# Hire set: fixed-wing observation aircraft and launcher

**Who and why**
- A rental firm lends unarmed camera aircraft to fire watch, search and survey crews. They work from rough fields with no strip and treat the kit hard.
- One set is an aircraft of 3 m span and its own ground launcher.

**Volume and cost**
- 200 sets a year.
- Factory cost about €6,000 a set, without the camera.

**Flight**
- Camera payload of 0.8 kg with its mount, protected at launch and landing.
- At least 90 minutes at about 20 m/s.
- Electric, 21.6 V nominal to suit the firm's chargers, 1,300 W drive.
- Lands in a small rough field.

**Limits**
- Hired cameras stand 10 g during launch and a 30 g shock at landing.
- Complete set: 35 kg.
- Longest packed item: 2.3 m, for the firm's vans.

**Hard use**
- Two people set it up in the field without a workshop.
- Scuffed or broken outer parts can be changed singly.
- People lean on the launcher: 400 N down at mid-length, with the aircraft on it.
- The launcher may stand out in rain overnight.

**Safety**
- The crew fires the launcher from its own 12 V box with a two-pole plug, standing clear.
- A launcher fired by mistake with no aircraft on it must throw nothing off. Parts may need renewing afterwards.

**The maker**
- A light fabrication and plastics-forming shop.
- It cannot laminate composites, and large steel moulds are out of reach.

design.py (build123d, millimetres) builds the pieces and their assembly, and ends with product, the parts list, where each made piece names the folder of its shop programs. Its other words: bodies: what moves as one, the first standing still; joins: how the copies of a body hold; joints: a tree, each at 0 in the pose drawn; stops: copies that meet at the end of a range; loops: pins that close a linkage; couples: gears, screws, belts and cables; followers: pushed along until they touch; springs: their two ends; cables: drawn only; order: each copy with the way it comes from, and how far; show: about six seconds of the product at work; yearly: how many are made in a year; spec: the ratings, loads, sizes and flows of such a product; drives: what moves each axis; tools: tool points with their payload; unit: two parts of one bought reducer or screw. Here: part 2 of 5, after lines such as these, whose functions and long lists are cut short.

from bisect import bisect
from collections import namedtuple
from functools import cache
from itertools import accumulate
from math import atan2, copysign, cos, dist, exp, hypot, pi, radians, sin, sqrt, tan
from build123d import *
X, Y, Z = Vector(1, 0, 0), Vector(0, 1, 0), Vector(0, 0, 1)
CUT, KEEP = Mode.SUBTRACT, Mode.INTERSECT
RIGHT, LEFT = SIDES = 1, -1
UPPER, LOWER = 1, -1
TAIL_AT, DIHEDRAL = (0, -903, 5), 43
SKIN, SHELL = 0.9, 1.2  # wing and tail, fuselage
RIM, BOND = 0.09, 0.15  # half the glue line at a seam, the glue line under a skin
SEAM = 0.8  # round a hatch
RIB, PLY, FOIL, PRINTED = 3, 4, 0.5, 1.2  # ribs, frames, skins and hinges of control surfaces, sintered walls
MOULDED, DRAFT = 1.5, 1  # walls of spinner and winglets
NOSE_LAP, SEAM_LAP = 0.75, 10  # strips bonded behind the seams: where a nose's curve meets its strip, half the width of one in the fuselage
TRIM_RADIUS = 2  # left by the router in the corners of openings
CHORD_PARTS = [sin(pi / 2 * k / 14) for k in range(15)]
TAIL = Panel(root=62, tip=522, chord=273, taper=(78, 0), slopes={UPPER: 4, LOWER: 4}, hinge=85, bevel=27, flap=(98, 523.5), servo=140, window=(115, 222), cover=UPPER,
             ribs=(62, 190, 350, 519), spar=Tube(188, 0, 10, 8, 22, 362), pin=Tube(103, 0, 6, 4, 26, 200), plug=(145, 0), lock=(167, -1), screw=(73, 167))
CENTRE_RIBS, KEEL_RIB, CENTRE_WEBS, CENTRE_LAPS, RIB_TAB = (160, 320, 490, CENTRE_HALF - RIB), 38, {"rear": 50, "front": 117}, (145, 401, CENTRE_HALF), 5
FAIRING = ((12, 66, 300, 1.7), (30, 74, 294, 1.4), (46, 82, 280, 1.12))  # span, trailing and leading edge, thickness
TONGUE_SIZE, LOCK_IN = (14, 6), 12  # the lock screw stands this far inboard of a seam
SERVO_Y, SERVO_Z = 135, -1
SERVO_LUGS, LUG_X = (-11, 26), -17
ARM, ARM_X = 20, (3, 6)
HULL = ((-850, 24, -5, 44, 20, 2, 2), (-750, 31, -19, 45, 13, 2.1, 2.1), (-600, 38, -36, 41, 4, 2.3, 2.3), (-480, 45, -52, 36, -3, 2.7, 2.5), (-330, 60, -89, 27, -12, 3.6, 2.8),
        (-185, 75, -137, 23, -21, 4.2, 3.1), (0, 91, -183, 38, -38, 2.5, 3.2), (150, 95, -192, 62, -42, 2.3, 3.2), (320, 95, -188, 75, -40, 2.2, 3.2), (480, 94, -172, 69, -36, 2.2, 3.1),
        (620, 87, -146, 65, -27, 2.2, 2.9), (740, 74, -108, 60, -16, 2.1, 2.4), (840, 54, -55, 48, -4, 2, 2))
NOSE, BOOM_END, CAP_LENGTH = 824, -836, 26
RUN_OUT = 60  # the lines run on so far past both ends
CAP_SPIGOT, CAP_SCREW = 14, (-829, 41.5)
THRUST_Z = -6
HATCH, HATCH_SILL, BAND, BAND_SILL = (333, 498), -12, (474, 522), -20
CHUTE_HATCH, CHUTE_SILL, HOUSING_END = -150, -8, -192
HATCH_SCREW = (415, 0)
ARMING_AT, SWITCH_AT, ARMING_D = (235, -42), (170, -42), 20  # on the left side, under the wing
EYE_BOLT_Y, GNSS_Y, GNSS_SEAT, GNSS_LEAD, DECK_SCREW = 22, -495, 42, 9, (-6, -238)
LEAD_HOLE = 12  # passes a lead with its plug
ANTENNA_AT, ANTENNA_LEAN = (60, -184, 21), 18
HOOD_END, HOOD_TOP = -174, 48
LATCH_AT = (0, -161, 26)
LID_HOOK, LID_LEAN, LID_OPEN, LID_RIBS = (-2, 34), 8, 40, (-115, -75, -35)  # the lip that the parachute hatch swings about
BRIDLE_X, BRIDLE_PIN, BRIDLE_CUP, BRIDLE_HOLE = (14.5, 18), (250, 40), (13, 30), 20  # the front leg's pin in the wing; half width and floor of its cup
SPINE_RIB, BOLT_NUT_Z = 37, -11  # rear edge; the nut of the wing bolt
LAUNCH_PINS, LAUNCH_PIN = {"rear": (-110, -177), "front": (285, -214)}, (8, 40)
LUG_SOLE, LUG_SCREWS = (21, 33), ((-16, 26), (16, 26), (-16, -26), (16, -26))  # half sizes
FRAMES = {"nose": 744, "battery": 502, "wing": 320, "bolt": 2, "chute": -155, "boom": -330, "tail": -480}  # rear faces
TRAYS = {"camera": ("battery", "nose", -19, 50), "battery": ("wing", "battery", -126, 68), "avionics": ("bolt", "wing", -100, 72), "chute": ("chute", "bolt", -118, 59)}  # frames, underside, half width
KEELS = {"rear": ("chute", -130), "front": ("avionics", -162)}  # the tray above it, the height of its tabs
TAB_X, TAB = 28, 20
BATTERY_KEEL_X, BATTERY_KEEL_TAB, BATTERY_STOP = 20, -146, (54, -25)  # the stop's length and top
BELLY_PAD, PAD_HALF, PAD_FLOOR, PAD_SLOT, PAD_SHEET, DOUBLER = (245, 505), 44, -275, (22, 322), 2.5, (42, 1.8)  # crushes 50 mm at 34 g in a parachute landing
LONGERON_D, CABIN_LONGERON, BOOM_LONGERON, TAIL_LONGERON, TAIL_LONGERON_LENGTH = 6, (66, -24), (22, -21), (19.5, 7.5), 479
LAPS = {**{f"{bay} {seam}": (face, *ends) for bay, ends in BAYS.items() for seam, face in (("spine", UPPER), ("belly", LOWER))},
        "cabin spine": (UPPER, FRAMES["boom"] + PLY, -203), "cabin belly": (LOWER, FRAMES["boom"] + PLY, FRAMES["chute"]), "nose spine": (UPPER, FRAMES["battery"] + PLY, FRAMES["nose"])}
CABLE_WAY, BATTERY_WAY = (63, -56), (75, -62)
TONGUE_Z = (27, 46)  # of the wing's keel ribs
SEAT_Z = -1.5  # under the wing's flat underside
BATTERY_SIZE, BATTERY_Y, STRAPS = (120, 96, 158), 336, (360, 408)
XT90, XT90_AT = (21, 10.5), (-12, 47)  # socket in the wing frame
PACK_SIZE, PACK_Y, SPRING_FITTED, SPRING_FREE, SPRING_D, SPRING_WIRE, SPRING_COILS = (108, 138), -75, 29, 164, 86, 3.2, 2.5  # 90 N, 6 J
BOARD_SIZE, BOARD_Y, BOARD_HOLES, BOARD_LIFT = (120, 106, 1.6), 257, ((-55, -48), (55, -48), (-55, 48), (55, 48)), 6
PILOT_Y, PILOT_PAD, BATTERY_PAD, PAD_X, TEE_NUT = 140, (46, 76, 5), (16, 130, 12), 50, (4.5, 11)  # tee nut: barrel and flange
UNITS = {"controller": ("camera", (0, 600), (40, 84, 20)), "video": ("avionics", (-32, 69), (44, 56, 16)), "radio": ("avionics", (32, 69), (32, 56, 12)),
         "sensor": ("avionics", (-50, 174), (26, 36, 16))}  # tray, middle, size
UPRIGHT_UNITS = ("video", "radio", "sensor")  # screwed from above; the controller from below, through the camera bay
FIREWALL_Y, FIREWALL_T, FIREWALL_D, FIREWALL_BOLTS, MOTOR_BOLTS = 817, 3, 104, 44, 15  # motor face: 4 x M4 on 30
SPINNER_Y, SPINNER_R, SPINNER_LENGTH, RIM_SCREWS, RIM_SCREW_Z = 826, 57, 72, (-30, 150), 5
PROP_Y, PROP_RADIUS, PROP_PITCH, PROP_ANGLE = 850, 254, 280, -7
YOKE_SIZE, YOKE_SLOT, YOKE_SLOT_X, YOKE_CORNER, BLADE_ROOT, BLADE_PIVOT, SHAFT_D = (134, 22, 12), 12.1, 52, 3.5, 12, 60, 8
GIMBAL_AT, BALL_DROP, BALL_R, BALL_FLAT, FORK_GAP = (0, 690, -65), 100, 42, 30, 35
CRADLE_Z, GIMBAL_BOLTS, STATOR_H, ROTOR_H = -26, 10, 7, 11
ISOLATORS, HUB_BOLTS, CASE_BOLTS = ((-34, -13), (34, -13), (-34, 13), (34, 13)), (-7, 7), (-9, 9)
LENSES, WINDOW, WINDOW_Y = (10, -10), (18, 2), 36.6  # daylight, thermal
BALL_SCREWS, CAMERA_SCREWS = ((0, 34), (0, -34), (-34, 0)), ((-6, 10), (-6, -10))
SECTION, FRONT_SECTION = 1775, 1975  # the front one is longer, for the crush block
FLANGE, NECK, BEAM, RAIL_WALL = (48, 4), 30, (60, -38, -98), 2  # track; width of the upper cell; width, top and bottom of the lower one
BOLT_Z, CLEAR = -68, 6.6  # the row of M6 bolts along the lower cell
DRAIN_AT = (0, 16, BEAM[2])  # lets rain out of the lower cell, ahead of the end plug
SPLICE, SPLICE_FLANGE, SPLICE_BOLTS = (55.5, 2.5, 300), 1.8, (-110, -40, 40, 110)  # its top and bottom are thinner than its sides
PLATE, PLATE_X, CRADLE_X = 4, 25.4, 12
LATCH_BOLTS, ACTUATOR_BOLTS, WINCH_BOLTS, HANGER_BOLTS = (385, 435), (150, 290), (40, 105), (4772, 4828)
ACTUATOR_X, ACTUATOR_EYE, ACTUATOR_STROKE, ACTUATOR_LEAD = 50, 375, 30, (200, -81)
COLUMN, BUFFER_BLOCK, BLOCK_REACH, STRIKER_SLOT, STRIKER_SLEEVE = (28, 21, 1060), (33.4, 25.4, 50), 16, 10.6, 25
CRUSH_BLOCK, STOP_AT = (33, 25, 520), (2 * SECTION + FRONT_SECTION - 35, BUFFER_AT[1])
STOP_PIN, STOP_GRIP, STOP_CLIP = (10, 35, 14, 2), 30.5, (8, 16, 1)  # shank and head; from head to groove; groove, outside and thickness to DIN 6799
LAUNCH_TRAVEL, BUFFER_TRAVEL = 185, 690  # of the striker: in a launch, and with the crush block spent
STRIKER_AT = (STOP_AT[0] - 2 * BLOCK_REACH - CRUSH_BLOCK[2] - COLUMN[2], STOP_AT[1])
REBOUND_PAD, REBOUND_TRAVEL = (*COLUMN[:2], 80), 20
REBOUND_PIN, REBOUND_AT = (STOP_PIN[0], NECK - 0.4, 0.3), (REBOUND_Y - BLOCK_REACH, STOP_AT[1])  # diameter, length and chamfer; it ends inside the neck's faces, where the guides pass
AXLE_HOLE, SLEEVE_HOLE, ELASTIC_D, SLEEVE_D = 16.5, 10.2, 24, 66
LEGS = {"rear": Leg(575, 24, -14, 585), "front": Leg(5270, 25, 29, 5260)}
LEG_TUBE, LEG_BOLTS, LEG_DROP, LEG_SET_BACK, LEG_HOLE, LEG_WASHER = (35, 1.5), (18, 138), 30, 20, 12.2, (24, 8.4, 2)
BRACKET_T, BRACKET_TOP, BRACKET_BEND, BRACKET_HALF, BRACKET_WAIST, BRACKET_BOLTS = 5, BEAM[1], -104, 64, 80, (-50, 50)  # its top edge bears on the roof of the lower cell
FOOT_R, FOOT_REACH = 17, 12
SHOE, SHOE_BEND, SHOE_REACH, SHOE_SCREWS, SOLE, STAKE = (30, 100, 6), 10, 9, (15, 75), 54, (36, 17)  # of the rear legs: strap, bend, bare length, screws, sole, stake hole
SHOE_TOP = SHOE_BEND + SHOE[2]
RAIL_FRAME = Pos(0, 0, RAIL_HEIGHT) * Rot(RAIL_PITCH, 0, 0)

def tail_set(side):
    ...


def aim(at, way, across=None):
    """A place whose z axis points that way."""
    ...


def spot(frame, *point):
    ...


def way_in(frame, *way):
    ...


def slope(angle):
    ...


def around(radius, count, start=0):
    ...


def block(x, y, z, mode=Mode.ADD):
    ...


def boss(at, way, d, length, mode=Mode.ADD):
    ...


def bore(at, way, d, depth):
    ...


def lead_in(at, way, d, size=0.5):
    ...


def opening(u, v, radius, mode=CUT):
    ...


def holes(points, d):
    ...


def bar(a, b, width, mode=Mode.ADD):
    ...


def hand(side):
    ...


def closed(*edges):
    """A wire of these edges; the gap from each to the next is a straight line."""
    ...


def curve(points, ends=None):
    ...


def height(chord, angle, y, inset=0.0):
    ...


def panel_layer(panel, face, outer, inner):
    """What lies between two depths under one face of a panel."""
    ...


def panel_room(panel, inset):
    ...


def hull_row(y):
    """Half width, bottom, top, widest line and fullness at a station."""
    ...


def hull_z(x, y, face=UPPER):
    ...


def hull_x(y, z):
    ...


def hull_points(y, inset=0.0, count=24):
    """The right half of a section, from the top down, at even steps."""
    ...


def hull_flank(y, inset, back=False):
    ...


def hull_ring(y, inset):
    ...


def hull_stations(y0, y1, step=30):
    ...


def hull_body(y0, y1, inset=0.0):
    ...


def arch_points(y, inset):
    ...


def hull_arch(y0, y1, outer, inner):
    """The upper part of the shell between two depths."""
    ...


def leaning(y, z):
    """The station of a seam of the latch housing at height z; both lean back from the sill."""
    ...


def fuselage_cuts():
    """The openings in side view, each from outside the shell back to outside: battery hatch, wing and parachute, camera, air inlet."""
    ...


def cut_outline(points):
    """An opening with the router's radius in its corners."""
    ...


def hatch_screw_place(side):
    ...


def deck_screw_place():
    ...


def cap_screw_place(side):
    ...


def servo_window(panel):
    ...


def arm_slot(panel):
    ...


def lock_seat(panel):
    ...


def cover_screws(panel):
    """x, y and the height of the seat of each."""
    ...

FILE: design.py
def make_servo_frame(panel, side):
    (x0, x1), (y0, y1) = servo_window(panel)
    face, lug_x = panel.cover, panel.servo + LUG_X
    with BuildPart() as frame:
        block((x0 - 4, x1 + 4), (y0 - 4, y1 + 4), (-30, 30))
        block((x0 - 4 + PRINTED, x1 + 4 - PRINTED), (y0 - 4 + PRINTED, y1 + 4 - PRINTED), (-31, 31), CUT)
        for x, y, _ in cover_screws(panel):
            inboard, aft = x < panel.servo, y < SERVO_Y
            block((x + (3 if inboard else -3), x0 - 3 if inboard else x1 + 3), (y + (3 if aft else -3), y0 - 3 if aft else y1 + 3), (face * 2 + SERVO_Z, face * 30))
        for lug, wall in zip(SERVO_LUGS, (y0 - 3, min(y1 + 3, panel.spar.y))):
            block((lug_x - 3.5, lug_x + 3.5), (SERVO_Y + lug - copysign(3, lug), wall), (SERVO_Z - face, -face * 30))
        if y1 > panel.spar.y:
            block((x0 - 3, x1 + 3), (panel.spar.y - 8, panel.spar.y - 8 + PRINTED), (-30, 30))
        add(panel_room(panel, SKIN + BOND), mode=KEEP)
        for x, y, z in cover_screws(panel):
            bore((x, y, z), -face * Z, 1.8, 8)
        for lug in SERVO_LUGS:
            bore((lug_x, SERVO_Y + lug, SERVO_Z), -face * Z, 1.8, 7)
        bore((x0 - 5, panel.plug[0], SERVO_Z + 1), X, 10, 4)
        if y1 > panel.spar.y:
            bore((x0 - 5, panel.spar.y, panel.spar.z), X, panel.spar.d + 0.2, 70)
        hand(side)
    return frame.part


def make_servo_cover(panel, side):
    (x0, x1), (y0, y1) = servo_window(panel)
    with BuildPart() as cover:
        with BuildSketch():
            opening((x0 + 0.4, x1 - 0.4), (y0 + 0.4, y1 - 0.4), TRIM_RADIUS, Mode.ADD)
            if panel.cover == LOWER:
                opening(*arm_slot(panel), TRIM_RADIUS)
        extrude(amount=40, both=True)
        add(panel_layer(panel, panel.cover, 0, SKIN + BOND - 0.02), mode=KEEP)
        for x, y, z in cover_screws(panel):
            boss((x, y, z), -panel.cover * Z, 5.4, 1.05)
            bore((x, y, z), -panel.cover * Z, 2.5, 4)
        hand(side)
    return cover.part


# ================================================================ fuselage shell


def lug_screw_places(name):
    y, _ = LAUNCH_PINS[name]
    return [(dx, y + dy, round(hull_z(dx, y + dy, LOWER) - 4, 1)) for dx, dy in LUG_SCREWS]


def fuselage_holes(side):
    """Place, direction and diameter of the holes that are drilled in one half."""
    drilled = [((side * x, y, z), Z, 4.5) for name in LAUNCH_PINS for x, y, z in lug_screw_places(name) if x > 0]
    for y, d in ((TAIL.spar.y, TAIL.spar.d + 0.5), (TAIL.pin.y, TAIL.pin.d + 0.5), (TAIL.plug[0], LEAD_HOLE)):
        drilled.append((spot(tail_set(side), side * 40, y, 0), way_in(tail_set(side), -side, 0, 0), d))
    drilled.append((spot(cap_screw_place(side), 0, 0, 4), way_in(cap_screw_place(side), 0, 0, -1), 2.5))
    if side == RIGHT:
        return drilled + [((GNSS_LEAD, GNSS_Y, hull_z(0, GNSS_Y) + 4), -Z, LEAD_HOLE)]
    drilled.append((spot(deck_screw_place(), 0, 0, 4), way_in(deck_screw_place(), 0, 0, -1), 2.5))
    return drilled + [((-hull_x(*at) - 4, *at), X, ARMING_D + 0.5) for at in (ARMING_AT, SWITCH_AT)]


def make_fuselage_half(side):
    with BuildPart() as half:
        add(Solid.make_loft([closed(hull_flank(y, 0), hull_flank(y, SHELL, True)) for y in hull_stations(BOOM_END - RUN_OUT, NOSE + RUN_OUT)]))
        block((RIM, 110), (BOOM_END, NOSE), (-210, 100), KEEP)
        for points in fuselage_cuts():
            extrude(Plane.YZ.offset(-5) * cut_outline(points), 115, dir=X, mode=CUT)
        hand(side)
        for at, way, d in fuselage_holes(side):
            bore(at, way, d, 12)
    return half.part


def seam_strip(face, y0, y1, half, thick):
    """Lies inside both halves, along the spine or the belly."""
    def section_at(y):
        ring = hull_points(y, SHELL + BOND, 96)[::face]
        points = [a + (b - a) * ((x - a.X) / (b.X - a.X)) for x in (half * k / 4 for k in range(5)) for a, b in zip(ring, ring[1:]) if a.X - 1e-6 <= x < b.X - 1e-6]
        arc = lambda side, drop, way: curve([Vector(side * p.X, y, p.Z - face * drop) for p in points][::way])
        return closed(arc(LEFT, 0, -1), arc(RIGHT, 0, 1), arc(RIGHT, thick, -1), arc(LEFT, thick, 1))

    return Solid.make_loft([section_at(y) for y in hull_stations(y0, y1)])


def make_seam_lap(name):
    """Bonded into the right half first, it locates the left one."""
    face, y0, y1 = LAPS[name]
    with BuildPart() as lap:
        add(seam_strip(face, y0 + 0.3, y1 - 0.3, SEAM_LAP, PRINTED))
        if face == UPPER and y0 < GNSS_Y < y1:
            bore((GNSS_LEAD, GNSS_Y, GNSS_SEAT), -Z, LEAD_HOLE, 20)
        if face == UPPER and y0 < DECK_SCREW[1] < y1:
            place = deck_screw_place()
            boss(spot(place, 0, 0, -2), way_in(place, 0, 0, -1), 6, 5)
            bore(place.position, way_in(place, 0, 0, -1), 1.8, 8)
    return lap.part


def make_belly_doubler():
    """Laps the seam under the battery and backs the belly pad."""
    with BuildPart() as doubler:
        add(seam_strip(LOWER, FRAMES["wing"] + PLY + BOND, FRAMES["battery"] - BOND, *DOUBLER))
    return doubler.part


def pad_seat(gap=PAD_SHEET + 2 * BOND):
    return hull_body(BELLY_PAD[0] - 40, BELLY_PAD[1] + 40, -gap)


def pad_blank():
    """Its slot takes the front lug and the cradle's fork."""
    (y0, y1), top = BELLY_PAD, -155
    with BuildPart() as pad:
        for z, half, ends in ((PAD_FLOOR, PAD_HALF - 5, (y0 + 8, y1 - 50)), (top, PAD_HALF, (y0, y1))):
            with BuildSketch(Plane.XY.offset(z)):
                opening((-half, half), ends, 12, Mode.ADD)
        loft()
        with BuildSketch(Plane.XY.offset(top)):
            opening((-PAD_SLOT[0], PAD_SLOT[0]), (y0 - 20, PAD_SLOT[1]), 4, Mode.ADD)
        extrude(amount=top - PAD_FLOOR + 1, dir=-Z, taper=-DRAFT, mode=CUT)
    return pad.part


def make_belly_pad():
    with BuildPart() as pad:
        add(pad_blank())
        add(pad_seat(), mode=CUT)
    return pad.part


def make_pad_sheet():
    """Hook and loop between belly and pad, so that a crushed pad is peeled off by hand."""
    (y0, y1), (half, end) = BELLY_PAD, PAD_SLOT
    with BuildPart() as sheet:
        add(pad_seat(PAD_SHEET + BOND))
        block((6 - PAD_HALF, PAD_HALF - 6), (y0 + 12, y1 - 25), (-230, -140), KEEP)
        block((-half - 2, half + 2), (y0, end + 4), (-240, -130), CUT)
        add(pad_seat(BOND), mode=CUT)
    return sheet.part


def make_battery_hatch():
    with BuildPart() as hatch:
        add(hull_arch(HATCH[0] - 10, HATCH[1] + 10, 0, SHELL))
        block((-110, 110), HATCH, (HATCH_SILL, 100), KEEP)
        for side in SIDES:
            place = hatch_screw_place(side)
            bore(spot(place, 0, 0, 3), way_in(place, 0, 0, -1), 3.4, 8)
    return hatch.part


def make_hatch_band():
    """Laps the front seam of the battery hatch."""
    with BuildPart() as band:
        add(hull_arch(*BAND, -BOND - SKIN, -BOND))
        block((-110, 110), (400, 600), (BAND_SILL, 100), KEEP)
    return band.part


def make_hatch_lug(side):
    y, z = HATCH_SCREW
    place = hatch_screw_place(RIGHT)
    inward = way_in(place, 0, 0, -1)
    with BuildPart() as lug:
        add(hull_arch(y - 25, y + 25, SHELL + BOND, SHELL + BOND + 3))
        block((0, 110), (y - 24, y + 24), (HATCH_SILL - 22, z + 8), KEEP)
        boss(spot(place, 0, 0, -2), inward, 9, 6.5)
        bore(place.position, inward, 4, 10)
        hand(side)
    return lug.part


def lid_seam(gap):
    """The rear edge of the parachute hatch in side view, from the sill up; it leans, so that the hatch swings clear."""
    return [(CHUTE_HATCH + LID_LEAN - gap, CHUTE_SILL), (CHUTE_HATCH - gap, hull_z(0, CHUTE_HATCH)), (CHUTE_HATCH - gap, 60)]


def make_chute_hatch():
    """Two tongues lie under the bolt block's lip and the latch finger on its rear; let go, it swings up and flies off on its tether."""
    (y, z), (rear, _, front) = LID_HOOK, LID_RIBS
    roof = lambda at: (at, hull_z(7, at) - PRINTED / 2)
    with BuildPart() as hatch:
        add(hull_arch(CHUTE_HATCH - 10, 10, 0, PRINTED))
        for rib_y in LID_RIBS:  # these hold the pack down
            extrude(Face(closed(curve(arch_points(rib_y, PRINTED / 2)))), PRINTED, dir=Y)
            for side in SIDES:
                block((side * 13, side * 48), (rib_y - 1, rib_y + 3), (CHUTE_SILL + 6, 16), CUT)
        with BuildSketch(Plane.YZ):
            Polygon(*lid_seam(0)[::-1], (-1.5, CHUTE_SILL), (y - 5.2, 60), align=None)
        extrude(amount=110, both=True, mode=KEEP)
        block((-8, 8), (CHUTE_HATCH, CHUTE_HATCH + 13), (hull_z(0, CHUTE_HATCH + 6) - 0.6, LATCH_AT[2] + ARM_X[0] - 0.3))
        with BuildSketch(Plane.YZ):
            Polygon(roof(CHUTE_HATCH + 4), (CHUTE_HATCH + 6, 19), (rear + 0.5, 17), roof(rear + 0.5), align=None)
        extrude(amount=1.2, both=True)
        for side in SIDES:
            with BuildSketch(Plane.YZ.offset(side * 7)):
                Polygon(roof(front + 0.5), (front + 0.5, z - 7), (y + 7, z - 3.3), (y + 7, z - 1.2), (y + 6, z - 0.3), (y - 5, z - 0.3), roof(y - 5), align=None)
            extrude(amount=4, both=True)
            tab = hull_x(rear, CHUTE_SILL - SEAM) - SHELL - 0.8  # stands inside the sill
            block((side * (tab - 10), side * tab), (rear, rear + 2.4), (CHUTE_SILL - 6, CHUTE_SILL + 2))
        block((BRIDLE_X[0] - 2.2, BRIDLE_X[1] + 2.2), (y - 10, 0), (z - 5, 60), CUT)
    return hatch.part


def antenna_place(side):
    x, y, z = ANTENNA_AT
    return aim((side * x, y, z), (side * sin(radians(ANTENNA_LEAN)), 0, cos(radians(ANTENNA_LEAN))))


def housing_legs():
    """Glued to the rear of the chute frame, which so takes the latch's load."""
    y, foot = FRAMES["chute"] - BOND, CHUTE_SILL - 16
    with BuildPart() as legs:
        for side in SIDES:
            with BuildSketch(Plane.YZ.offset(side * 48)):
                Polygon((y, foot), (y, 30), (y - 11, 30), (y - 3, foot), align=None)
            extrude(amount=6, both=True)
        add(hull_body(y - 20, y + 10, PRINTED), mode=KEEP)
    return legs.part


def make_latch_housing():
    """The deck behind the parachute hatch: hood with two air outlets, latch servo posts and antenna seats."""
    front, sill = CHUTE_HATCH - SEAM, CHUTE_SILL - SEAM + BOND
    _, latch_y, latch_z = LATCH_AT
    with BuildPart() as housing:
        add(hull_arch(HOUSING_END - LID_LEAN - 4, front + LID_LEAN + 2, 0, 2 * PRINTED))
        with BuildSketch(Plane.YZ) as side_view:
            Polygon((leaning(HOUSING_END, 60), 60), (leaning(HOUSING_END, sill), sill), (leaning(front + LID_LEAN, sill), sill), *lid_seam(SEAM)[1:], align=None)
            fillet(side_view.vertices().group_by(Axis.Y)[0].sort_by(Axis.X)[0], TRIM_RADIUS)
        extrude(amount=110, both=True, mode=KEEP)
        for inset, mode in ((0, Mode.ADD), (1.5, CUT)):
            with BuildSketch(Plane.XZ.offset(-HOOD_END - inset)) as hood:
                Polygon((-42 + inset, 20 - 4 * inset), (42 - inset, 20 - 4 * inset), (27 - inset, HOOD_TOP - inset), (-27 + inset, HOOD_TOP - inset), align=None)
                fillet(hood.vertices().group_by(Axis.Y)[-1], 14 - inset)
            extrude(amount=HOOD_END - front, mode=mode)
        add(housing_legs())
        for side in SIDES:
            block((side * 2, side * 17), (HOOD_END - 1, HOOD_END + 2), (HOOD_TOP - 20, HOOD_TOP - 7), CUT)
            place = antenna_place(side)
            boss(place.position, way_in(place, 0, 0, -1), 15, 8.5)
            bore(place.position, way_in(place, 0, 0, -1), 6.5, 9)
        for lug in SERVO_LUGS:
            block((lug - 3, lug + 3), (HOOD_END - 1, latch_y - 1), (latch_z + LUG_X - 4, 23.5))
            bore((lug, latch_y, latch_z + LUG_X), -Y, 1.8, 8)
    return housing.part


def make_gnss_seat():
    with BuildPart() as seat:
        boss((0, GNSS_Y, GNSS_SEAT), -Z, 46, 14)
        add(hull_body(GNSS_Y - 30, GNSS_Y + 30, -BOND), mode=CUT)
        bore((0, GNSS_Y, GNSS_SEAT), -Z, 30, 14)
    return seat.part


def make_launch_lug(name):
    y, z = LAUNCH_PINS[name]
    with BuildPart() as lug:
        add(hull_body(y - 34, y + 34, -2.5))
        block((-LUG_SOLE[0], LUG_SOLE[0]), (y - LUG_SOLE[1], y + LUG_SOLE[1]), (z - 20, z + 60), KEEP)
        with BuildSketch(Plane.YZ):
            Polygon((y - 30, z + 45), (y - 30, hull_z(0, y - 30, LOWER) - 2), (y - 7, z - 5), (y + 7, z - 5), (y + 30, hull_z(0, y + 30, LOWER) - 2), (y + 30, z + 45), align=None)
            with Locations((y, z)):
                Circle(9)
        extrude(amount=CRADLE_X - 0.6, both=True)
        for at in lug_screw_places(name):
            boss(at, Z, 7.6, 8)
        add(hull_body(y - 40, y + 40, -BOND), mode=CUT)
        for at in lug_screw_places(name):
            bore(at, Z, 3.9, 8)
        bore((-20, y, z), X, LAUNCH_PIN[0] + 2 * BOND, 40)
        if name == "front":  # the pawl reaches the pin here
            block((-PLATE / 2 - 1, PLATE / 2 + 1), (y - 30, y + 30), (z - 10, z + 2), CUT)
    return lug.part


def keel_ends(name):
    rear, front, *_ = TRAYS[KEELS[name][0]]
    return FRAMES[rear] + PLY, FRAMES[front]


def backing_sole(name):
    """The ends of its thick part, the one at the frame first."""
    y0, y1 = keel_ends(name)
    return (y0 + BOND, LAUNCH_PINS[name][0] + LUG_SOLE[1]) if name == "rear" else (y1 - BOND, BELLY_PAD[0])


def make_lug_backing(name):
    """Its cheeks hand the launch load to a keel and its end wall the wing's roll to a frame; its tail laps the seam under the keel."""
    (y, _), (y0, y1), (wall, end) = LAUNCH_PINS[name], keel_ends(name), backing_sole(name)
    floor, slot, half = lambda at: hull_z(0, at, LOWER) + SHELL + BOND, PLY / 2 + BOND, DOUBLER[0] if name == "front" else 28
    inward = copysign(1, end - wall)
    with BuildPart() as backing:
        add(seam_strip(LOWER, *sorted((wall + 2.4 * inward, end)), half, 3))
        add(seam_strip(LOWER, *sorted((wall, wall + 2.4 * inward)), half, 22))
        block((-slot, slot), (wall, wall + 2.4 * inward), (floor(wall) + 2.2, floor(wall) + 30), CUT)
        add(seam_strip(LOWER, *((end, y1 - BOND) if name == "rear" else (y0 + BOND, end)), SEAM_LAP, PRINTED))
        for side in SIDES:
            with BuildSketch(Plane.YZ.offset(side * slot)):
                Polygon(*((at, floor(at) + 1.5) for at in (y - 31, y, y + 31)), *((at, floor(at) + 18) for at in (y + 31, y - 31)), align=None)
            extrude(amount=2.4, dir=side * X)
        for x, at_y, z in lug_screw_places(name):
            block((copysign(slot + 1, x), x), (at_y - 1.5, at_y + 1.5), (z + 7, z + 16))
            if (at_y - y) * inward < 0:
                with BuildSketch(Plane.YZ.offset(x)):
                    Polygon((at_y, z + 7), (at_y, z + 16.6), (wall + inward, floor(wall) + 21), (wall + inward, floor(wall) + 2), align=None)
                extrude(amount=3, both=True)
        for x, at_y, z in lug_screw_places(name):
            boss((x, at_y, z + 7), Z, 8, 9.6)
            bore((x, at_y, z), Z, 2.8, 30)
    return backing.part


def make_nose_ring():
    with BuildPart() as ring:
        add(hull_body(FIREWALL_Y - 16, FIREWALL_Y, SHELL + BOND + 0.1))
        add(hull_body(FIREWALL_Y - 18, FIREWALL_Y - 2.5, SHELL + BOND + 1.9), mode=CUT)
        for x, z in around(FIREWALL_BOLTS, 4, 45):
            boss((x, FIREWALL_Y, THRUST_Z + z), -Y, 10, 9)
            bore((x, FIREWALL_Y, THRUST_Z + z), -Y, 5, 10)
        bore((0, FIREWALL_Y, THRUST_Z), -Y, 2 * FIREWALL_BOLTS - 12, 20)
    return ring.part


def tail_fairing(inset):
    rows = (*FAIRING, (TAIL.root - 0.5 - inset, TAIL.hinge + 1, TAIL.chord, 1))
    rise = lambda u, thick: max(thick * height(TAIL.chord, TAIL.slopes[UPPER], TAIL.hinge + (TAIL.chord - TAIL.hinge) * u) - inset, 0.3)
    parts = [0.01 + 0.96 * u for u in CHORD_PARTS] if inset else CHORD_PARTS
    shape = lambda s, y0, y1, thick: closed(*[curve([Vector(s, y0 + (y1 - y0) * u, face * rise(u, thick)) for u in parts][::face]) for face in (UPPER, LOWER)])
    return Solid.make_loft([shape(*row) for row in rows])


def make_root_fairing(side):
    """Glued on the boom; holds the sleeves for the tail's rods, its socket and its lock."""
    face, (lock_y, lock_z), plug_y = TAIL.root - 0.5, TAIL.lock, TAIL.plug[0]
    boom = lambda clear: tail_set(RIGHT).inverse() * hull_body(HULL[0][0], HULL[2][0] + 20, -clear)
    with BuildPart() as fairing:
        add(tail_fairing(0))
        add(tail_fairing(1.4) - boom(2), mode=CUT)
        for tube in (TAIL.spar, TAIL.pin):
            boss((face - 0.5, tube.y, tube.z), -X, tube.d + 3, 36)
        block((face - 22, face - 0.5), (lock_y - 9, lock_y + 9), (lock_z - 4.5, lock_seat(TAIL) + 2.5))
        boss((face - LOCK_IN, lock_y, lock_seat(TAIL)), Z, 9.4, 3.6)
        block((face - 8, face - 0.5), (plug_y - 11, plug_y + 11), (-6, 6))
        add(boom(BOND), mode=CUT)
        for y, d in ((plug_y, LEAD_HOLE), (214, 8), (262, 8)):  # the lead passes and powder runs out
            bore((25, y, 0), X, d, 16)
        for tube in (TAIL.spar, TAIL.pin):
            bore((face, tube.y, tube.z), -X, tube.d + 0.2, 40)
            lead_in((face, tube.y, tube.z), -X, tube.d + 0.2)
        block((face - 23, face + 1), (lock_y - 7.2, lock_y + 7.2), (lock_z - 3.3, lock_z + 3), CUT)
        block((face - 12, face + 1), (plug_y - 9.1, plug_y + 9.1), (-4.6, 4.6), CUT)
        bore((face - LOCK_IN, lock_y, lock_seat(TAIL)), -Z, 3.4, 7)
        bore((face - LOCK_IN, lock_y, lock_seat(TAIL)), Z, 6.4, 8)
        hand(side)
    return fairing.part


def make_rod_socket(tube):
    """A bulkhead in the boom; the rods of both tail panels end in its V."""
    y, reach = TAIL_AT[1] + tube.y, tube.d / 2 + 2
    with BuildPart() as socket:
        block((-50, 50), (y - reach, y + reach), (-40, 60))
        for end in SIDES:
            add(hull_body(*sorted((y + end, y + end * 12)), SHELL + BOND + PRINTED), mode=CUT)
        for side in SIDES:
            boss(spot(tail_set(side), side * tube.d, tube.y, 0), way_in(tail_set(side), side, 0, 0), tube.d + 3, 30)
            boss((side * TAIL_LONGERON[0], y - reach, TAIL_LONGERON[1]), Y, LONGERON_D + 6, 2 * reach)
        add(hull_body(y - 15, y + 15, SHELL + BOND), mode=KEEP)
        for side in SIDES:
            bore((side * TAIL_LONGERON[0], y - reach, TAIL_LONGERON[1]), Y, LONGERON_D + 0.2, 2 * reach)
            bore(spot(tail_set(side), side * (tube.start - 1), tube.y, 0), way_in(tail_set(side), side, 0, 0), tube.d + 0.2, 20)
        bore((0, y - reach, 29), Y, 18, 2 * reach)  # for the servo leads
    return socket.part


def make_tail_cap():
    half, _, _, mid, *_ = hull_row(BOOM_END)
    with BuildPart() as cap:
        for inset, mode in ((0, Mode.ADD), (3.2, CUT)):
            with BuildSketch(Plane.XY.offset(mid)):
                with Locations((0, BOOM_END - 0.2)):
                    Ellipse(half - inset, CAP_LENGTH - inset)
                    Rectangle(40, 40, align=(Align.MIN, Align.MAX), mode=KEEP)
            revolve(axis=Axis((0, 0, mid), Y), mode=mode)
        extrude(Pos(0, -1, 0) * Face(hull_ring(BOOM_END, SHELL + BOND)), CAP_SPIGOT, dir=Y)
        bore((0, BOOM_END - 2, mid), Y, 2 * (half - 3.4), CAP_SPIGOT + 2)
        for side in SIDES:
            place = cap_screw_place(side)
            boss(spot(place, 0, 0, -3), way_in(place, 0, 0, -1), 6, 7)
            bore(place.position, way_in(place, 0, 0, -1), 1.8, 12)
    return cap.part


# ================================================================ frames and trays


def frame_points(name):
    """The smaller of the two faces of a frame, less shell and glue."""
    y = FRAMES[name]
    small = min((y, y + PLY), key=lambda s: hull_row(s)[2] - hull_row(s)[1] + hull_row(s)[0])
    points = hull_points(small, SHELL + BOND)
    return [Vector(p.X, p.Z) for p in points] + [Vector(-p.X, p.Z) for p in points[-2:0:-1]]


def make_frame(name):
    both = lambda x, z: [(x, z), (-x, z)]
    windows = {"nose": (((-44, 44), (-4, 34), 16),),
               "battery": (((-52, 52), (-4, 44), 22),),
               "wing": (((-26, 26), (4, 30), 12), ((-36, 36), (-86, -8), 14)),
               "bolt": (((-48, 48), (-86, -32), 14), *(((side * 12, side * 48), (-162, -130), 14) for side in SIDES)),
               "chute": (((-46, 46), (-100, -36), 16),),
               "boom": (((-30, 30), (-72, -32), 16),),
               "tail": (((-12, 12), (-14, 22), 8),)}
    tops = {"bolt": SEAT_Z - 0.2, "chute": CHUTE_SILL - 2}
    with BuildPart() as frame:
        with BuildSketch():
            points = frame_points(name)
            add(Face(Wire(Edge.make_spline(points, periodic=True, parameters=list(range(len(points) + 1))))))
            if name in tops:
                with Locations((0, tops[name])):
                    Rectangle(220, 100, align=(Align.CENTER, Align.MIN), mode=CUT)
            for u, v, radius in windows[name]:
                opening(u, v, radius)
            for rear, front, z, _ in TRAYS.values():
                if name in (rear, front):
                    with Locations(*both(TAB_X, z + PLY / 2)):
                        Rectangle(TAB + 0.2, PLY + 0.2, mode=CUT)
            for tray, z in KEELS.values():
                if name in TRAYS[tray][:2]:
                    with Locations((0, z)):
                        Rectangle(PLY + 0.2, TAB + 0.2, mode=CUT)
            if name in ("battery", "wing", "bolt", "chute"):
                holes(both(*CABIN_LONGERON), LONGERON_D + 0.2)
            if name in ("chute", "boom", "tail"):
                holes(both(*BOOM_LONGERON), LONGERON_D + 0.2)
            if name in ("boom", "tail"):
                holes(both(*TAIL_LONGERON), LONGERON_D + 0.2)
            if name in ("bolt", "chute"):
                with Locations(*both(*CABLE_WAY)):
                    SlotOverall(34, 11, rotation=90, mode=CUT)
            if name in ("battery", "wing"):
                with Locations(*both(*BATTERY_WAY)):
                    SlotOverall(44, 16, rotation=90, mode=CUT)
                with Locations(*both(BATTERY_KEEL_X, BATTERY_KEEL_TAB)):
                    Rectangle(PLY + 0.2, TAB + 0.2, mode=CUT)
            if name == "wing":
                with Locations(*both(KEEL_RIB + PLY / 2, sum(TONGUE_Z) / 2)):
                    Rectangle(PLY + 0.4, TONGUE_Z[1] - TONGUE_Z[0] + 0.3, mode=CUT)
                with Locations(XT90_AT):
                    Rectangle(XT90[0] + 2 * BOND, XT90[1] + 2 * BOND, mode=CUT)
        extrude(amount=PLY)
    return frame.part


def keel_floor(x, y0, y1, lift):
    return curve([Vector(y, hull_z(x, y, LOWER) + SHELL + 2 * BOND + lift) for y in hull_stations(y0, y1)])


def make_keel(name):
    """Stands on the seam under a tray, and carries a launch lug's load into two frames."""
    tray, tab_z = KEELS[name]
    top, (y0, y1), step = TRAYS[tray][2], keel_ends(name), backing_sole(name)[1]
    runs = ((y0, step + 0.5, 3), (step + 0.5, y1, PRINTED)) if name == "rear" else ((y0, step - 0.5, PRINTED), (step - 0.5, y1, 3))
    with BuildPart() as keel:
        with BuildSketch():
            add(Face(closed(*(keel_floor(PLY / 2, *run) for run in runs), Edge.make_line((y1, top), (y0, top)))))
            with Locations((y0, tab_z), (y1, tab_z)):
                Rectangle(2 * PLY, TAB)
            for u in (((-60, -14),) if name == "rear" else ((24, 112), (128, 216))):
                opening(u, (-156 if name == "rear" else -168, top - 14), 11)
        extrude(amount=PLY / 2, both=True)
    return keel.part


def battery_stop():
    front = BATTERY_Y + BATTERY_SIZE[1] + 0.2
    return front, front + BATTERY_STOP[0]


def make_battery_keel():
    """Two carry the battery down to the belly pad; their horns stand through the tray and stop it when the parachute opens."""
    y0, y1, top, (rear, front), tip = FRAMES["wing"] + PLY, FRAMES["battery"], TRAYS["battery"][2], battery_stop(), BATTERY_STOP[1]
    with BuildPart() as keel:
        with BuildSketch():
            add(Face(closed(keel_floor(BATTERY_KEEL_X + PLY / 2, y0, y1, DOUBLER[1]), Edge.make_line((y1, top), (y0, top)))))
            Polygon((rear, top), (front, top), (front, top + PLY), (rear + 16, tip), (rear + 3, tip), (rear, tip - 8), align=None)
            with Locations((y0, BATTERY_KEEL_TAB), (y1, BATTERY_KEEL_TAB)):
                Rectangle(2 * PLY, TAB)
            for y in STRAPS:
                opening((y - 11, y + 11), (top - 4, top + 4), 1)
        extrude(amount=PLY / 2, both=True)
    return keel.part

def make_chute_wall():
    """Two guide the pack and keep it off the leads; a tab stands in the tray's edge."""
    (y0, y1), floor = keel_ends("rear"), tray_top("chute")
    with BuildPart() as wall:
        with BuildSketch():
            opening((y0, y1), (floor, CHUTE_SILL - 2), 1, Mode.ADD)
            with Locations((PACK_Y, floor)):
                Rectangle(2 * TAB, 2 * PLY)
        extrude(amount=RIB / 2, both=True)
    return wall.part


def unit_screws(name):
    _, (x, y), (_, length, _) = UNITS[name]
    return [(x, y + end * (length / 2 + 4)) for end in SIDES]


def tee_nuts():
    """Tray, place, and the face that the flange lies on."""
    below = [*(p for name in UPRIGHT_UNITS for p in unit_screws(name)), *((x, BOARD_Y + y) for x, y in BOARD_HOLES)]
    return [*(("avionics", p, LOWER) for p in below), *(("camera", (x, GIMBAL_AT[1] + y), UPPER) for x, y in ISOLATORS)]


def tray_top(name):
    return TRAYS[name][2] + PLY


def make_tray(name):
    rear, front, _, half = TRAYS[name]
    y0, y1 = FRAMES[rear] + PLY, FRAMES[front]
    with BuildPart() as tray:
        with BuildSketch():
            opening((-half, half), (y0, y1), 2, Mode.ADD)
            with Locations(*[(side * TAB_X, y) for side in SIDES for y in (y0, y1)]):
                Rectangle(TAB, 2 * PLY)
            if name == "camera":
                holes(unit_screws("controller"), 3.4)
                opening((-34, 34), (y0 + 10, y0 + 36), 8)
            if name == "battery":
                for y in STRAPS:
                    for side in SIDES:
                        opening((side * (BATTERY_SIZE[0] / 2 - 1), side * (BATTERY_SIZE[0] / 2 + 3.5)), (y - 11, y + 11), 1)
                with Locations(*[(side * BATTERY_KEEL_X, sum(battery_stop()) / 2) for side in SIDES]):
                    Rectangle(PLY + 0.2, BATTERY_STOP[0] + 0.2, mode=CUT)
            if name == "avionics":
                opening((-36, 36), (BOARD_Y - 32, BOARD_Y + 32), 12)
                for side in SIDES:
                    opening((side * 34, side * 60), (PILOT_Y - 28, PILOT_Y + 2), 10)
            if name == "chute":
                for end in SIDES:
                    opening((-38, 38), (PACK_Y + end * 48, PACK_Y + end * 66), 8)
                    with Locations((end * half, PACK_Y)):
                        Rectangle(2 * RIB, 2 * TAB + 0.2, mode=CUT)
            if points := [p for on, p, _ in tee_nuts() if on == name]:
                holes(points, TEE_NUT[0] - 0.05)
        extrude(amount=PLY)
    return tray.part


def make_bolt_beam():
    """A channel threaded on the cabin longerons; the steel nut of the wing's eye bolt lies under it in a pocket."""
    x, z = CABIN_LONGERON
    y0, y1 = FRAMES["bolt"] + PLY, EYE_BOLT_Y + 11
    with BuildPart() as beam:
        block((-x - 5, x + 5), (y0, y1), (z - 5, SEAT_Z))
        for side in SIDES:
            block((side * 10, side * (x - 5)), (y0 + 2, y1 - 2), (z - 5, SEAT_Z - 3), CUT)
            bore((side * x, y0, z), Y, LONGERON_D + 0.2, y1 - y0)
        block((-10, 10), (y0 + 2, y1 - 2), (z - 5, BOLT_NUT_Z - 7), CUT)
        with BuildSketch(Plane.XY.offset(BOLT_NUT_Z)):
            with Locations((0, EYE_BOLT_Y)):
                RegularPolygon(6.5 + BOND, 6, major_radius=False)
        extrude(amount=-7, mode=CUT)
        bore((0, EYE_BOLT_Y, SEAT_Z), -Z, 8.4, 14)
        lead_in((0, EYE_BOLT_Y, SEAT_Z), -Z, 8.4)
    return beam.part


def make_spring_seat():
    with BuildPart() as seat:
        boss((0, 0, 0), Z, SPRING_D + 6, 1.5)
        boss((0, 0, 0), Z, SPRING_D - 2 * SPRING_WIRE - 1, 8)
        chamfer(seat.edges().sort_by(Axis.Z)[-1], 0.6)
        bore((0, 0, 0), Z, SPRING_D - 2 * SPRING_WIRE - 4.6, 8)
    return seat.part


def make_ejector_plate():
    with BuildPart() as plate:
        with BuildSketch():
            RectangleRounded(*PACK_SIZE, 12)
            for end in SIDES:
                opening((-36, 36), (end * 48, end * 60), 5)
        extrude(amount=PLY)
    return plate.part


def make_pad(width, length, thickness):
    with BuildPart() as pad:
        with BuildSketch():
            RectangleRounded(width, length, 4)
        extrude(amount=thickness)
    return pad.part


def make_power_board():
    with BuildPart() as board:
        with BuildSketch():
            Rectangle(*BOARD_SIZE[:2])
            holes(BOARD_HOLES, 3.2)
        extrude(amount=BOARD_SIZE[2])
    return board.part


# ================================================================ propeller drive; z runs forward along the shaft


def make_firewall():
    with BuildPart() as wall:
        with BuildSketch():
            Circle(FIREWALL_D / 2)
            holes([(0, 0)], 14)
            holes(around(FIREWALL_BOLTS, 4, 45) + around(MOTOR_BOLTS, 4, 45), 4.5)
            holes(around(30, 4), 16)  # cooling air
        extrude(amount=FIREWALL_T)
    return wall.part


def make_motor_stator():
    with BuildPart() as stator:
        boss((0, 0, 0), -Z, 50, 12)
        boss((0, 0, -12), -Z, 41, 36)
        bore((0, 0, 0), -Z, 10.06, 48)
        for x, y in around(MOTOR_BOLTS, 4, 45):
            bore((x, y, 0), -Z, 4, 9)
    return stator.part


SHOULDER = PROP_Y - YOKE_SIZE[2] / 2 - 3 - FIREWALL_Y  # of the motor shaft, ahead of the motor's face
SHAFT_END = SHOULDER + 3 + YOKE_SIZE[2] - 1


def make_motor_rotor():
    with BuildPart() as rotor:
        boss((0, 0, -12.3), -Z, 50, 42)
        bore((0, 0, -12.3), -Z, 42, 36)
        for x, y in around(14, 5):
            bore((x, y, -48), -Z, 9, 7)
        boss((0, 0, -50), Z, 10, 50 + SHOULDER)
        boss((0, 0, SHOULDER), Z, SHAFT_D - 0.02, SHAFT_END - SHOULDER)
        block((-5, 5), (SHAFT_D / 2 - 0.5, 5), (SHOULDER + 4, SHAFT_END), CUT)
        bore((0, 0, SHAFT_END), -Z, 4, 12)
    return rotor.part


def make_yoke():
    length, width, thick = YOKE_SIZE
    with BuildPart() as yoke:
        with BuildSketch():
            Rectangle(length, width)
            for side in SIDES:
                opening((side * YOKE_SLOT_X, side * length), (-YOKE_SLOT / 2, YOKE_SLOT / 2), YOKE_CORNER)
            holes([(0, 0)], SHAFT_D)
        extrude(amount=thick / 2, both=True)
        lead_in((0, 0, -thick / 2), Z, SHAFT_D, 0.3)
        bore((0, 0, 0), Y, 4, width)
        for side in SIDES:
            bore((side * BLADE_PIVOT, -width, 0), Y, 4.1, 2 * width)
    return yoke.part


def make_blade():
    """Folding, 20 x 11 inch, turning clockwise seen from behind; z is its thrust."""
    def shape(r, chord, thick, sweep):
        twist = atan2(PROP_PITCH, 2 * pi * r) * min((r - BLADE_PIVOT) / 50, 1)
        return Wire(Plane((r, -sweep, 0), x_dir=(0, cos(twist), sin(twist)), z_dir=X) * Edge.make_ellipse(chord / 2, thick / 2))

    rows = ((69, 11, 7.5, 0), (77, 14, 7, 0), (93, 28, 6, 0), (116, 39, 5, 0), (145, 42, 4.4, 0), (180, 37, 3.6, 1), (215, 27, 2.6, 3), (240, 17, 1.8, 5), (PROP_RADIUS, 7, 1, 7))
    with BuildPart() as blade:
        add(Solid.make_loft([shape(*row) for row in rows]))
        boss((BLADE_PIVOT, -BLADE_ROOT / 2, 0), Y, 10, BLADE_ROOT)
        block((BLADE_PIVOT, rows[0][0] + 1), (-BLADE_ROOT / 2, BLADE_ROOT / 2), (-4.5, 4.5))
        block((YOKE_SLOT_X, BLADE_PIVOT), (-2.4, 2.4), (0, 4.5))  # its heel keeps it from swinging forward
        bore((BLADE_PIVOT, -10, 0), Y, 4.1, 20)
    return blade.part


SPINNER_FRONT, SPINNER_SEAT = PROP_Y - SPINNER_Y + YOKE_SIZE[2] / 2, 2.5


def spinner_dome(inset):
    """Its widest line lies behind the rim, which gives draft."""
    with BuildPart() as dome:
        with BuildSketch(Plane.XZ):
            with Locations((0, -2)):
                Ellipse(SPINNER_R - inset, SPINNER_LENGTH + 2 - inset)
            Rectangle(90, 90, align=Align.MIN, mode=KEEP)
        revolve(axis=Axis.Z)
    return dome.part


def spinner_well():
    """The room for the screw and its key."""
    seat = SPINNER_FRONT + SPINNER_SEAT
    with BuildPart() as well:
        with BuildSketch(Plane.XY.offset(seat)):
            Circle(3.7)
        extrude(amount=SPINNER_LENGTH - seat + 1, taper=-DRAFT)
        boss((0, 0, SPINNER_FRONT), Z, 4.4, SPINNER_SEAT)
    return well.part


def rim_screw_places():
    rise = (RIM_SCREW_Z + 2) / (SPINNER_LENGTH + 2)
    seat = aim((SPINNER_R * sqrt(1 - rise**2), 0, RIM_SCREW_Z), (sqrt(1 - rise**2) / SPINNER_R, 0, rise / (SPINNER_LENGTH + 2)))
    return [Rot(0, 0, turn) * seat for turn in RIM_SCREWS]


def make_spinner(drilled=True):
    """The yoke reaches out through its slots, so that the blades fold outside it."""
    half, top = YOKE_SIZE[1] / 2 + 0.5, SPINNER_FRONT + 0.5
    with BuildPart() as spinner:
        add(spinner_dome(0))
        add(spinner_dome(MOULDED), mode=CUT)
        with BuildSketch(Plane.YZ) as slot:
            Polygon((-half - top * slope(DRAFT), 0), (half + top * slope(DRAFT), 0), (half, top), (-half, top), align=None)
            fillet(slot.vertices().group_by(Axis.Y)[-1], 1)
        extrude(amount=70, both=True, mode=CUT)
        with BuildSketch(Plane.XY.offset(SPINNER_FRONT)):
            Circle(5.2)
        extrude(amount=SPINNER_LENGTH - SPINNER_FRONT - 1, taper=-DRAFT)
        add(spinner_well(), mode=CUT)
        for place in rim_screw_places() if drilled else ():
            bore(spot(place, 0, 0, 1), way_in(place, 0, 0, -1), 2.5, 4)
    return spinner.part


def make_spinner_back():
    """Its two tabs close the spinner's slots behind the yoke, and two lugs take the rim screws."""
    seat, half = SHOULDER + FIREWALL_Y - SPINNER_Y, YOKE_SIZE[1] / 2
    with BuildPart() as back:
        for turn in RIM_SCREWS:
            with Locations(Rot(0, 0, turn)):
                block((SPINNER_R - 9, SPINNER_R), (-3.5, 3.5), (0, RIM_SCREW_Z + 3.5))
        boss((0, 0, 0), Z, 2 * SPINNER_R, PRINTED)
        add(spinner_dome(MOULDED + 0.1), mode=KEEP)
        with BuildPart():
            add(spinner_dome(0))
            add(spinner_dome(2.9), mode=CUT)
            block((-70, 70), (-half, half), (0, seat + 2.7), KEEP)
        for place in rim_screw_places():
            bore(place.position, way_in(place, 0, 0, -1), 1.8, 10)
        for x, y in around(32, 4, 45):
            bore((x, y, 0), Z, 26, PRINTED)
        boss((0, 0, 0), Z, 20, seat + 3)
        bore((0, 0, 0), Z, 12, seat)
        bore((0, 0, 0), Z, SHAFT_D + 0.2, seat + 3)
    return back.part


# ================================================================ camera mount; drawn lowered, about the retraction axis


def make_camera_plate():
    with BuildPart() as plate:
        with BuildSketch():
            RectangleRounded(82, 40, 5)
            holes([*ISOLATORS, *((x, 0) for x in CASE_BOLTS)], 3.4)
        extrude(amount=2)
    return plate.part


def make_retract_servo_case():
    with BuildPart() as case:
        block((-16, 16), (-12, 12), (-12, 34))
        fillet(case.edges().filter_by(Axis.X), 2)
        bore((-16, 0, 0), X, 6.06, 32)
        for x in CASE_BOLTS:
            bore((x, 0, 34), -Z, 3, 6)
    return case.part


def make_retract_servo_output():
    with BuildPart() as output:
        boss((-17, 0, 0), X, 6, 34)
        for side in SIDES:
            boss((side * 16.2, 0, 0), side * X, 20, 5)
            for y in HUB_BOLTS:
                bore((side * 16, y, 0), side * X, 3, 6)
    return output.part


def make_camera_cradle():
    with BuildPart() as cradle:
        with BuildSketch(Plane.YZ):
            Circle(12)
            Polygon((-18, CRADLE_Z), (18, CRADLE_Z), (18, CRADLE_Z + 4), (12, 0), (-12, 0), (-18, CRADLE_Z + 4), align=None)
            holes([(y, 0) for y in HUB_BOLTS], 3.4)
        extrude(amount=25.2, both=True)
        block((-21.2, 21.2), (-30, 30), (CRADLE_Z + 4, 20), CUT)
        bore((0, 0, CRADLE_Z), Z, 9, 4)
        for x, y in around(GIMBAL_BOLTS, 3, 90):
            bore((x, y, CRADLE_Z), Z, 3.4, 4)
    return cradle.part


def make_gimbal_stator():
    with BuildPart() as stator:
        boss((0, 0, 0), -Z, 35, STATOR_H)
        bore((0, 0, 0), -Z, 8.06, STATOR_H)
        for x, y in around(GIMBAL_BOLTS, 3, 90):
            bore((x, y, 0), -Z, 3, 5.5)
    return stator.part


def make_gimbal_rotor():
    with BuildPart() as rotor:
        boss((0, 0, -STATOR_H - 0.2), -Z, 35, ROTOR_H - 0.2)
        boss((0, 0, -0.5), -Z, 8, STATOR_H)
        for x, y in around(GIMBAL_BOLTS, 3, 90):
            bore((x, y, -STATOR_H - ROTOR_H), Z, 3, 5.5)
    return rotor.part


FORK_Z = CRADLE_Z - STATOR_H - ROTOR_H
BULKHEAD = FORK_GAP - STATOR_H - ROTOR_H
PAN_PLACE, TILT_PLACE = Pos(0, 0, CRADLE_Z), aim((FORK_GAP, 0, -BALL_DROP), X, Y)


def make_camera_fork():
    with BuildPart() as fork:
        with BuildSketch(Plane.YZ):
            with Locations((0, -BALL_DROP)):
                Circle(15)
            opening((-15, 15), (-BALL_DROP, FORK_Z), 1, Mode.ADD)
            opening((-8, 8), (-BALL_DROP + 19, FORK_Z - 12), 5)
        extrude(amount=FORK_GAP + 4, both=True)
        with BuildSketch(Plane.XZ):
            opening((-FORK_GAP, FORK_GAP), (-200, FORK_Z - 4), 5, Mode.ADD)
        extrude(amount=20, both=True, mode=CUT)
        bore((0, 0, FORK_Z), -Z, 9, 4)
        bore((-FORK_GAP, 0, -BALL_DROP), -X, 8 + 2 * BOND, 4)
        for x, y in around(GIMBAL_BOLTS, 3, 90):
            bore((x, y, FORK_Z), -Z, 3.4, 4)
            bore(spot(TILT_PLACE, x, y, 0), X, 3.4, 4)
    return fork.part


def ball_quarter(side, inset):
    radius, flat = BALL_R - inset, BALL_FLAT - inset
    points = [Vector(side * x, -sqrt(radius**2 - x**2)) for x in (0, flat / 2, flat)]
    return Face(closed(Edge.make_three_point_arc(*points), Edge.make_line((side * flat, 0), (0, 0))))


def make_ball_half(side):
    """The right half carries the tilt rotor and the camera, the left one the bearing; both hold the windows."""
    with BuildPart() as half:
        with BuildSketch():
            for inset, mode in ((0, Mode.ADD), (PRINTED, CUT)):
                add(ball_quarter(side, inset), mode=mode)
        revolve(axis=Axis.X)
        with BuildSketch(Plane.XZ.offset(-34)):
            SlotOverall(42, 23, rotation=90)
            Rectangle(30, 50, align=(Align.MIN if side == RIGHT else Align.MAX, Align.CENTER), mode=KEEP)
        extrude(amount=-6)
        bore((0, 40, 0), Y, 30, 3)
        for z in LENSES:
            bore((0, 30, z), Y, WINDOW[0] - 2, 15)
            bore((0, WINDOW_Y - 0.1, z), Y, WINDOW[0] + 2 * BOND, WINDOW[1] + 0.2)
        for y, z in BALL_SCREWS:
            boss((0, y, z), side * X, 8.4, 18)
            if side == RIGHT:
                bore((0, y, z), X, 2.3, 10)
            else:
                bore((0, y, z), -X, 3.2, 3)
                bore((-2.5, y, z), -X, 6.2, 30)
        if side == RIGHT:
            boss((BULKHEAD - 3, 0, 0), X, 39, BALL_FLAT - BULKHEAD + 2.5)
            bore((BULKHEAD, 0, 0), X, 36.4, 20)
            bore((BULKHEAD - 4, 0, 0), X, 9, 5)
            for x, y in around(GIMBAL_BOLTS, 3, 90):
                bore((BULKHEAD - 4, x, y), X, 3.4, 5)
            block((-11, BULKHEAD - 1), (-21, -18), (-14, 14))
            block((BULKHEAD - 3, BULKHEAD), (-21, -12), (-14, 14))
            for x, z in CAMERA_SCREWS:
                bore((x, -22, z), Y, 3.4, 5)
        else:
            boss((-BALL_FLAT, 0, 0), X, 20, 6.5)
            bore((-BALL_FLAT, 0, 0), X, 16 + 2 * BOND, 5)  # the bearing finds its place on the pin before its glue sets
            lead_in((-BALL_FLAT, 0, 0), X, 16 + 2 * BOND, 0.4)
            bore((-BALL_FLAT, 0, 0), X, 13, 7)
    return half.part


def make_camera():
    with BuildPart() as camera:
        block((-11.5, 11.5), (-18, 22), (-17, 17))
        for z in LENSES:
            boss((0, 22, z), Y, 13, 14)
        for x, z in CAMERA_SCREWS:
            bore((x, -18, z), Y, 3, 6)
    return camera.part


# ================================================================ launcher


def rail_outline():
    """The profile's outside and its two cells."""
    (flange, track), (width, top, bottom), w = FLANGE, BEAM, RAIL_WALL
    half = [(flange / 2, 0), (flange / 2, -track), (NECK / 2, -track), (NECK / 2, top), (width / 2, top), (width / 2, bottom)]
    cell = lambda x, z0, z1: [(x, z0), (x, z1), (-x, z1), (-x, z0)]
    return half + [(-x, z) for x, z in half[::-1]], [cell(NECK / 2 - w, -track, top), cell(width / 2 - w, top - w, bottom + w)]


def rail_length(number):
    return FRONT_SECTION if number == 2 else SECTION


def rail_holes(number):
    """Cross holes of a section: distance from its rear end, height, diameter, and the side if it is in one wall only."""
    drilled = [*((y, BOLT_Z, CLEAR, 0) for y in (*ACTUATOR_BOLTS, *splice_bolts())), *((y, BOLT_Z, SLEEVE_HOLE, 0) for y in sleeved_bolts()),
               *((y, BOLT_Z, SLEEVE_HOLE, LEFT) for y in ACTUATOR_BOLTS), (*STOP_AT, SLEEVE_HOLE, 0), (*REBOUND_AT, SLEEVE_HOLE, 0), (*ACTUATOR_LEAD, CLEAR, RIGHT)]
    return [(y - number * SECTION, *rest) for y, *rest in sorted(drilled) if 0 < y - number * SECTION < rail_length(number)]


def splice_bolts():
    return [joint * SECTION + dy for joint in (1, 2) for dy in SPLICE_BOLTS]


def sleeved_bolts():
    return [*WINCH_BOLTS, *LATCH_BOLTS, *HANGER_BOLTS, *(leg.bracket + dy for leg in LEGS.values() for dy in BRACKET_BOLTS)]


def striker_slot():
    """Its two ends along the front section; the striker reaches them only when a buffer is spent."""
    play, start = STRIKER_SLOT / 2 - 5, STRIKER_AT[0] - 2 * SECTION
    return start - REBOUND_TRAVEL + play, start + BUFFER_TRAVEL - play


def make_rail(number):
    outline, cells = rail_outline()
    with BuildPart() as rail:
        with BuildSketch(Plane.XZ):
            Polygon(*outline[::-1], align=None)
            for cell in cells:
                Polygon(*cell[::-1], align=None, mode=CUT)
        extrude(amount=rail_length(number), dir=Y)
        for y, z, d, only in rail_holes(number):
            side = only or RIGHT
            bore((side * BEAM[0] / 2, y, z), -side * X, d, 2 * RAIL_WALL if only else BEAM[0])
        if number == 0:
            bore(DRAIN_AT, Z, CLEAR, 2 * RAIL_WALL)
        if number == 2:
            with BuildSketch(Plane.YZ):
                bar(*((y, STRIKER_AT[1]) for y in striker_slot()), STRIKER_SLOT)
            extrude(amount=NECK, both=True, mode=CUT)
    return rail.part


def make_buffer_block():
    """Lies in the rail's upper cell on the striker's bolt or a cross pin; the column, the crush block or the rebound pad bears on its base."""
    with BuildPart() as shoe:
        with BuildSketch():
            RectangleRounded(*BUFFER_BLOCK[:2], 1.5)
        extrude(amount=BUFFER_BLOCK[2])
        chamfer(shoe.faces().sort_by(Axis.Z)[-1].edges(), 1)
        bore((0, -NECK / 2, BLOCK_REACH), Y, STOP_PIN[0] + 0.3, NECK)
    return shoe.part


def make_rebound_pin():
    d, length, edge = REBOUND_PIN
    with BuildPart() as pin:
        boss((0, 0, 0), Z, d, length)
        chamfer(pin.edges().filter_by(GeomType.CIRCLE), edge)
    return pin.part


def splice_outline():
    """An extrusion made to slide in the rail's lower cell: its outside and its hollow."""
    size, wall, _ = SPLICE
    half, inside = size / 2, size / 2 - wall
    corners = ((1, 1), (-1, 1), (-1, -1), (1, -1))
    bevel = lambda u, v: [(u * half, v * (half - 1)), (u * (half - 1), v * half)][:: u * v]
    return [p for corner in corners for p in bevel(*corner)], [(u * inside, v * (half - SPLICE_FLANGE)) for u, v in corners]


def make_splice():
    outline, hollow = splice_outline()
    with BuildPart() as splice:
        with BuildSketch():
            Polygon(*outline, align=None)
            Polygon(*hollow, align=None, mode=CUT)
        extrude(amount=SPLICE[2])
        for dy in SPLICE_BOLTS:
            bore((-SPLICE[0], 0, SPLICE[2] / 2 + dy), X, CLEAR, 2 * SPLICE[0])
    return splice.part


def leg_place(name, side):
    """The top of a leg: z runs down it, x through its bolts."""
    leg = LEGS[name]
    splay, rake = radians(leg.splay), radians(leg.rake)
    down, out = Vector(side * sin(splay), 0, -cos(splay)), Vector(side * cos(splay), 0, sin(splay))
    knee = Vector(side * (BEAM[0] / 2 + 2 * BRACKET_T), leg.y, BRACKET_BEND) - out * BRACKET_T
    along = down * cos(rake) + Y * sin(rake)
    return aim(knee + down * LEG_DROP - Y * sin(rake) * LEG_SET_BACK + out * LEG_TUBE[0] / 2 - along * LEG_BOLTS[0], along, out)


def leg_length(name):
    """A front leg stands on a ball foot, a rear one on a shoe."""
    place = RAIL_FRAME * leg_place(name, RIGHT)
    above, short = (FOOT_R, FOOT_REACH) if name == "front" else (SHOE_TOP + 1.2, SHOE_REACH)
    return (place.position.Z - above) / -way_in(place, 0, 0, 1).Z - short


def shoe_holes(name):
    return [leg_length(name) - up for up in SHOE_SCREWS] if name == "rear" else []
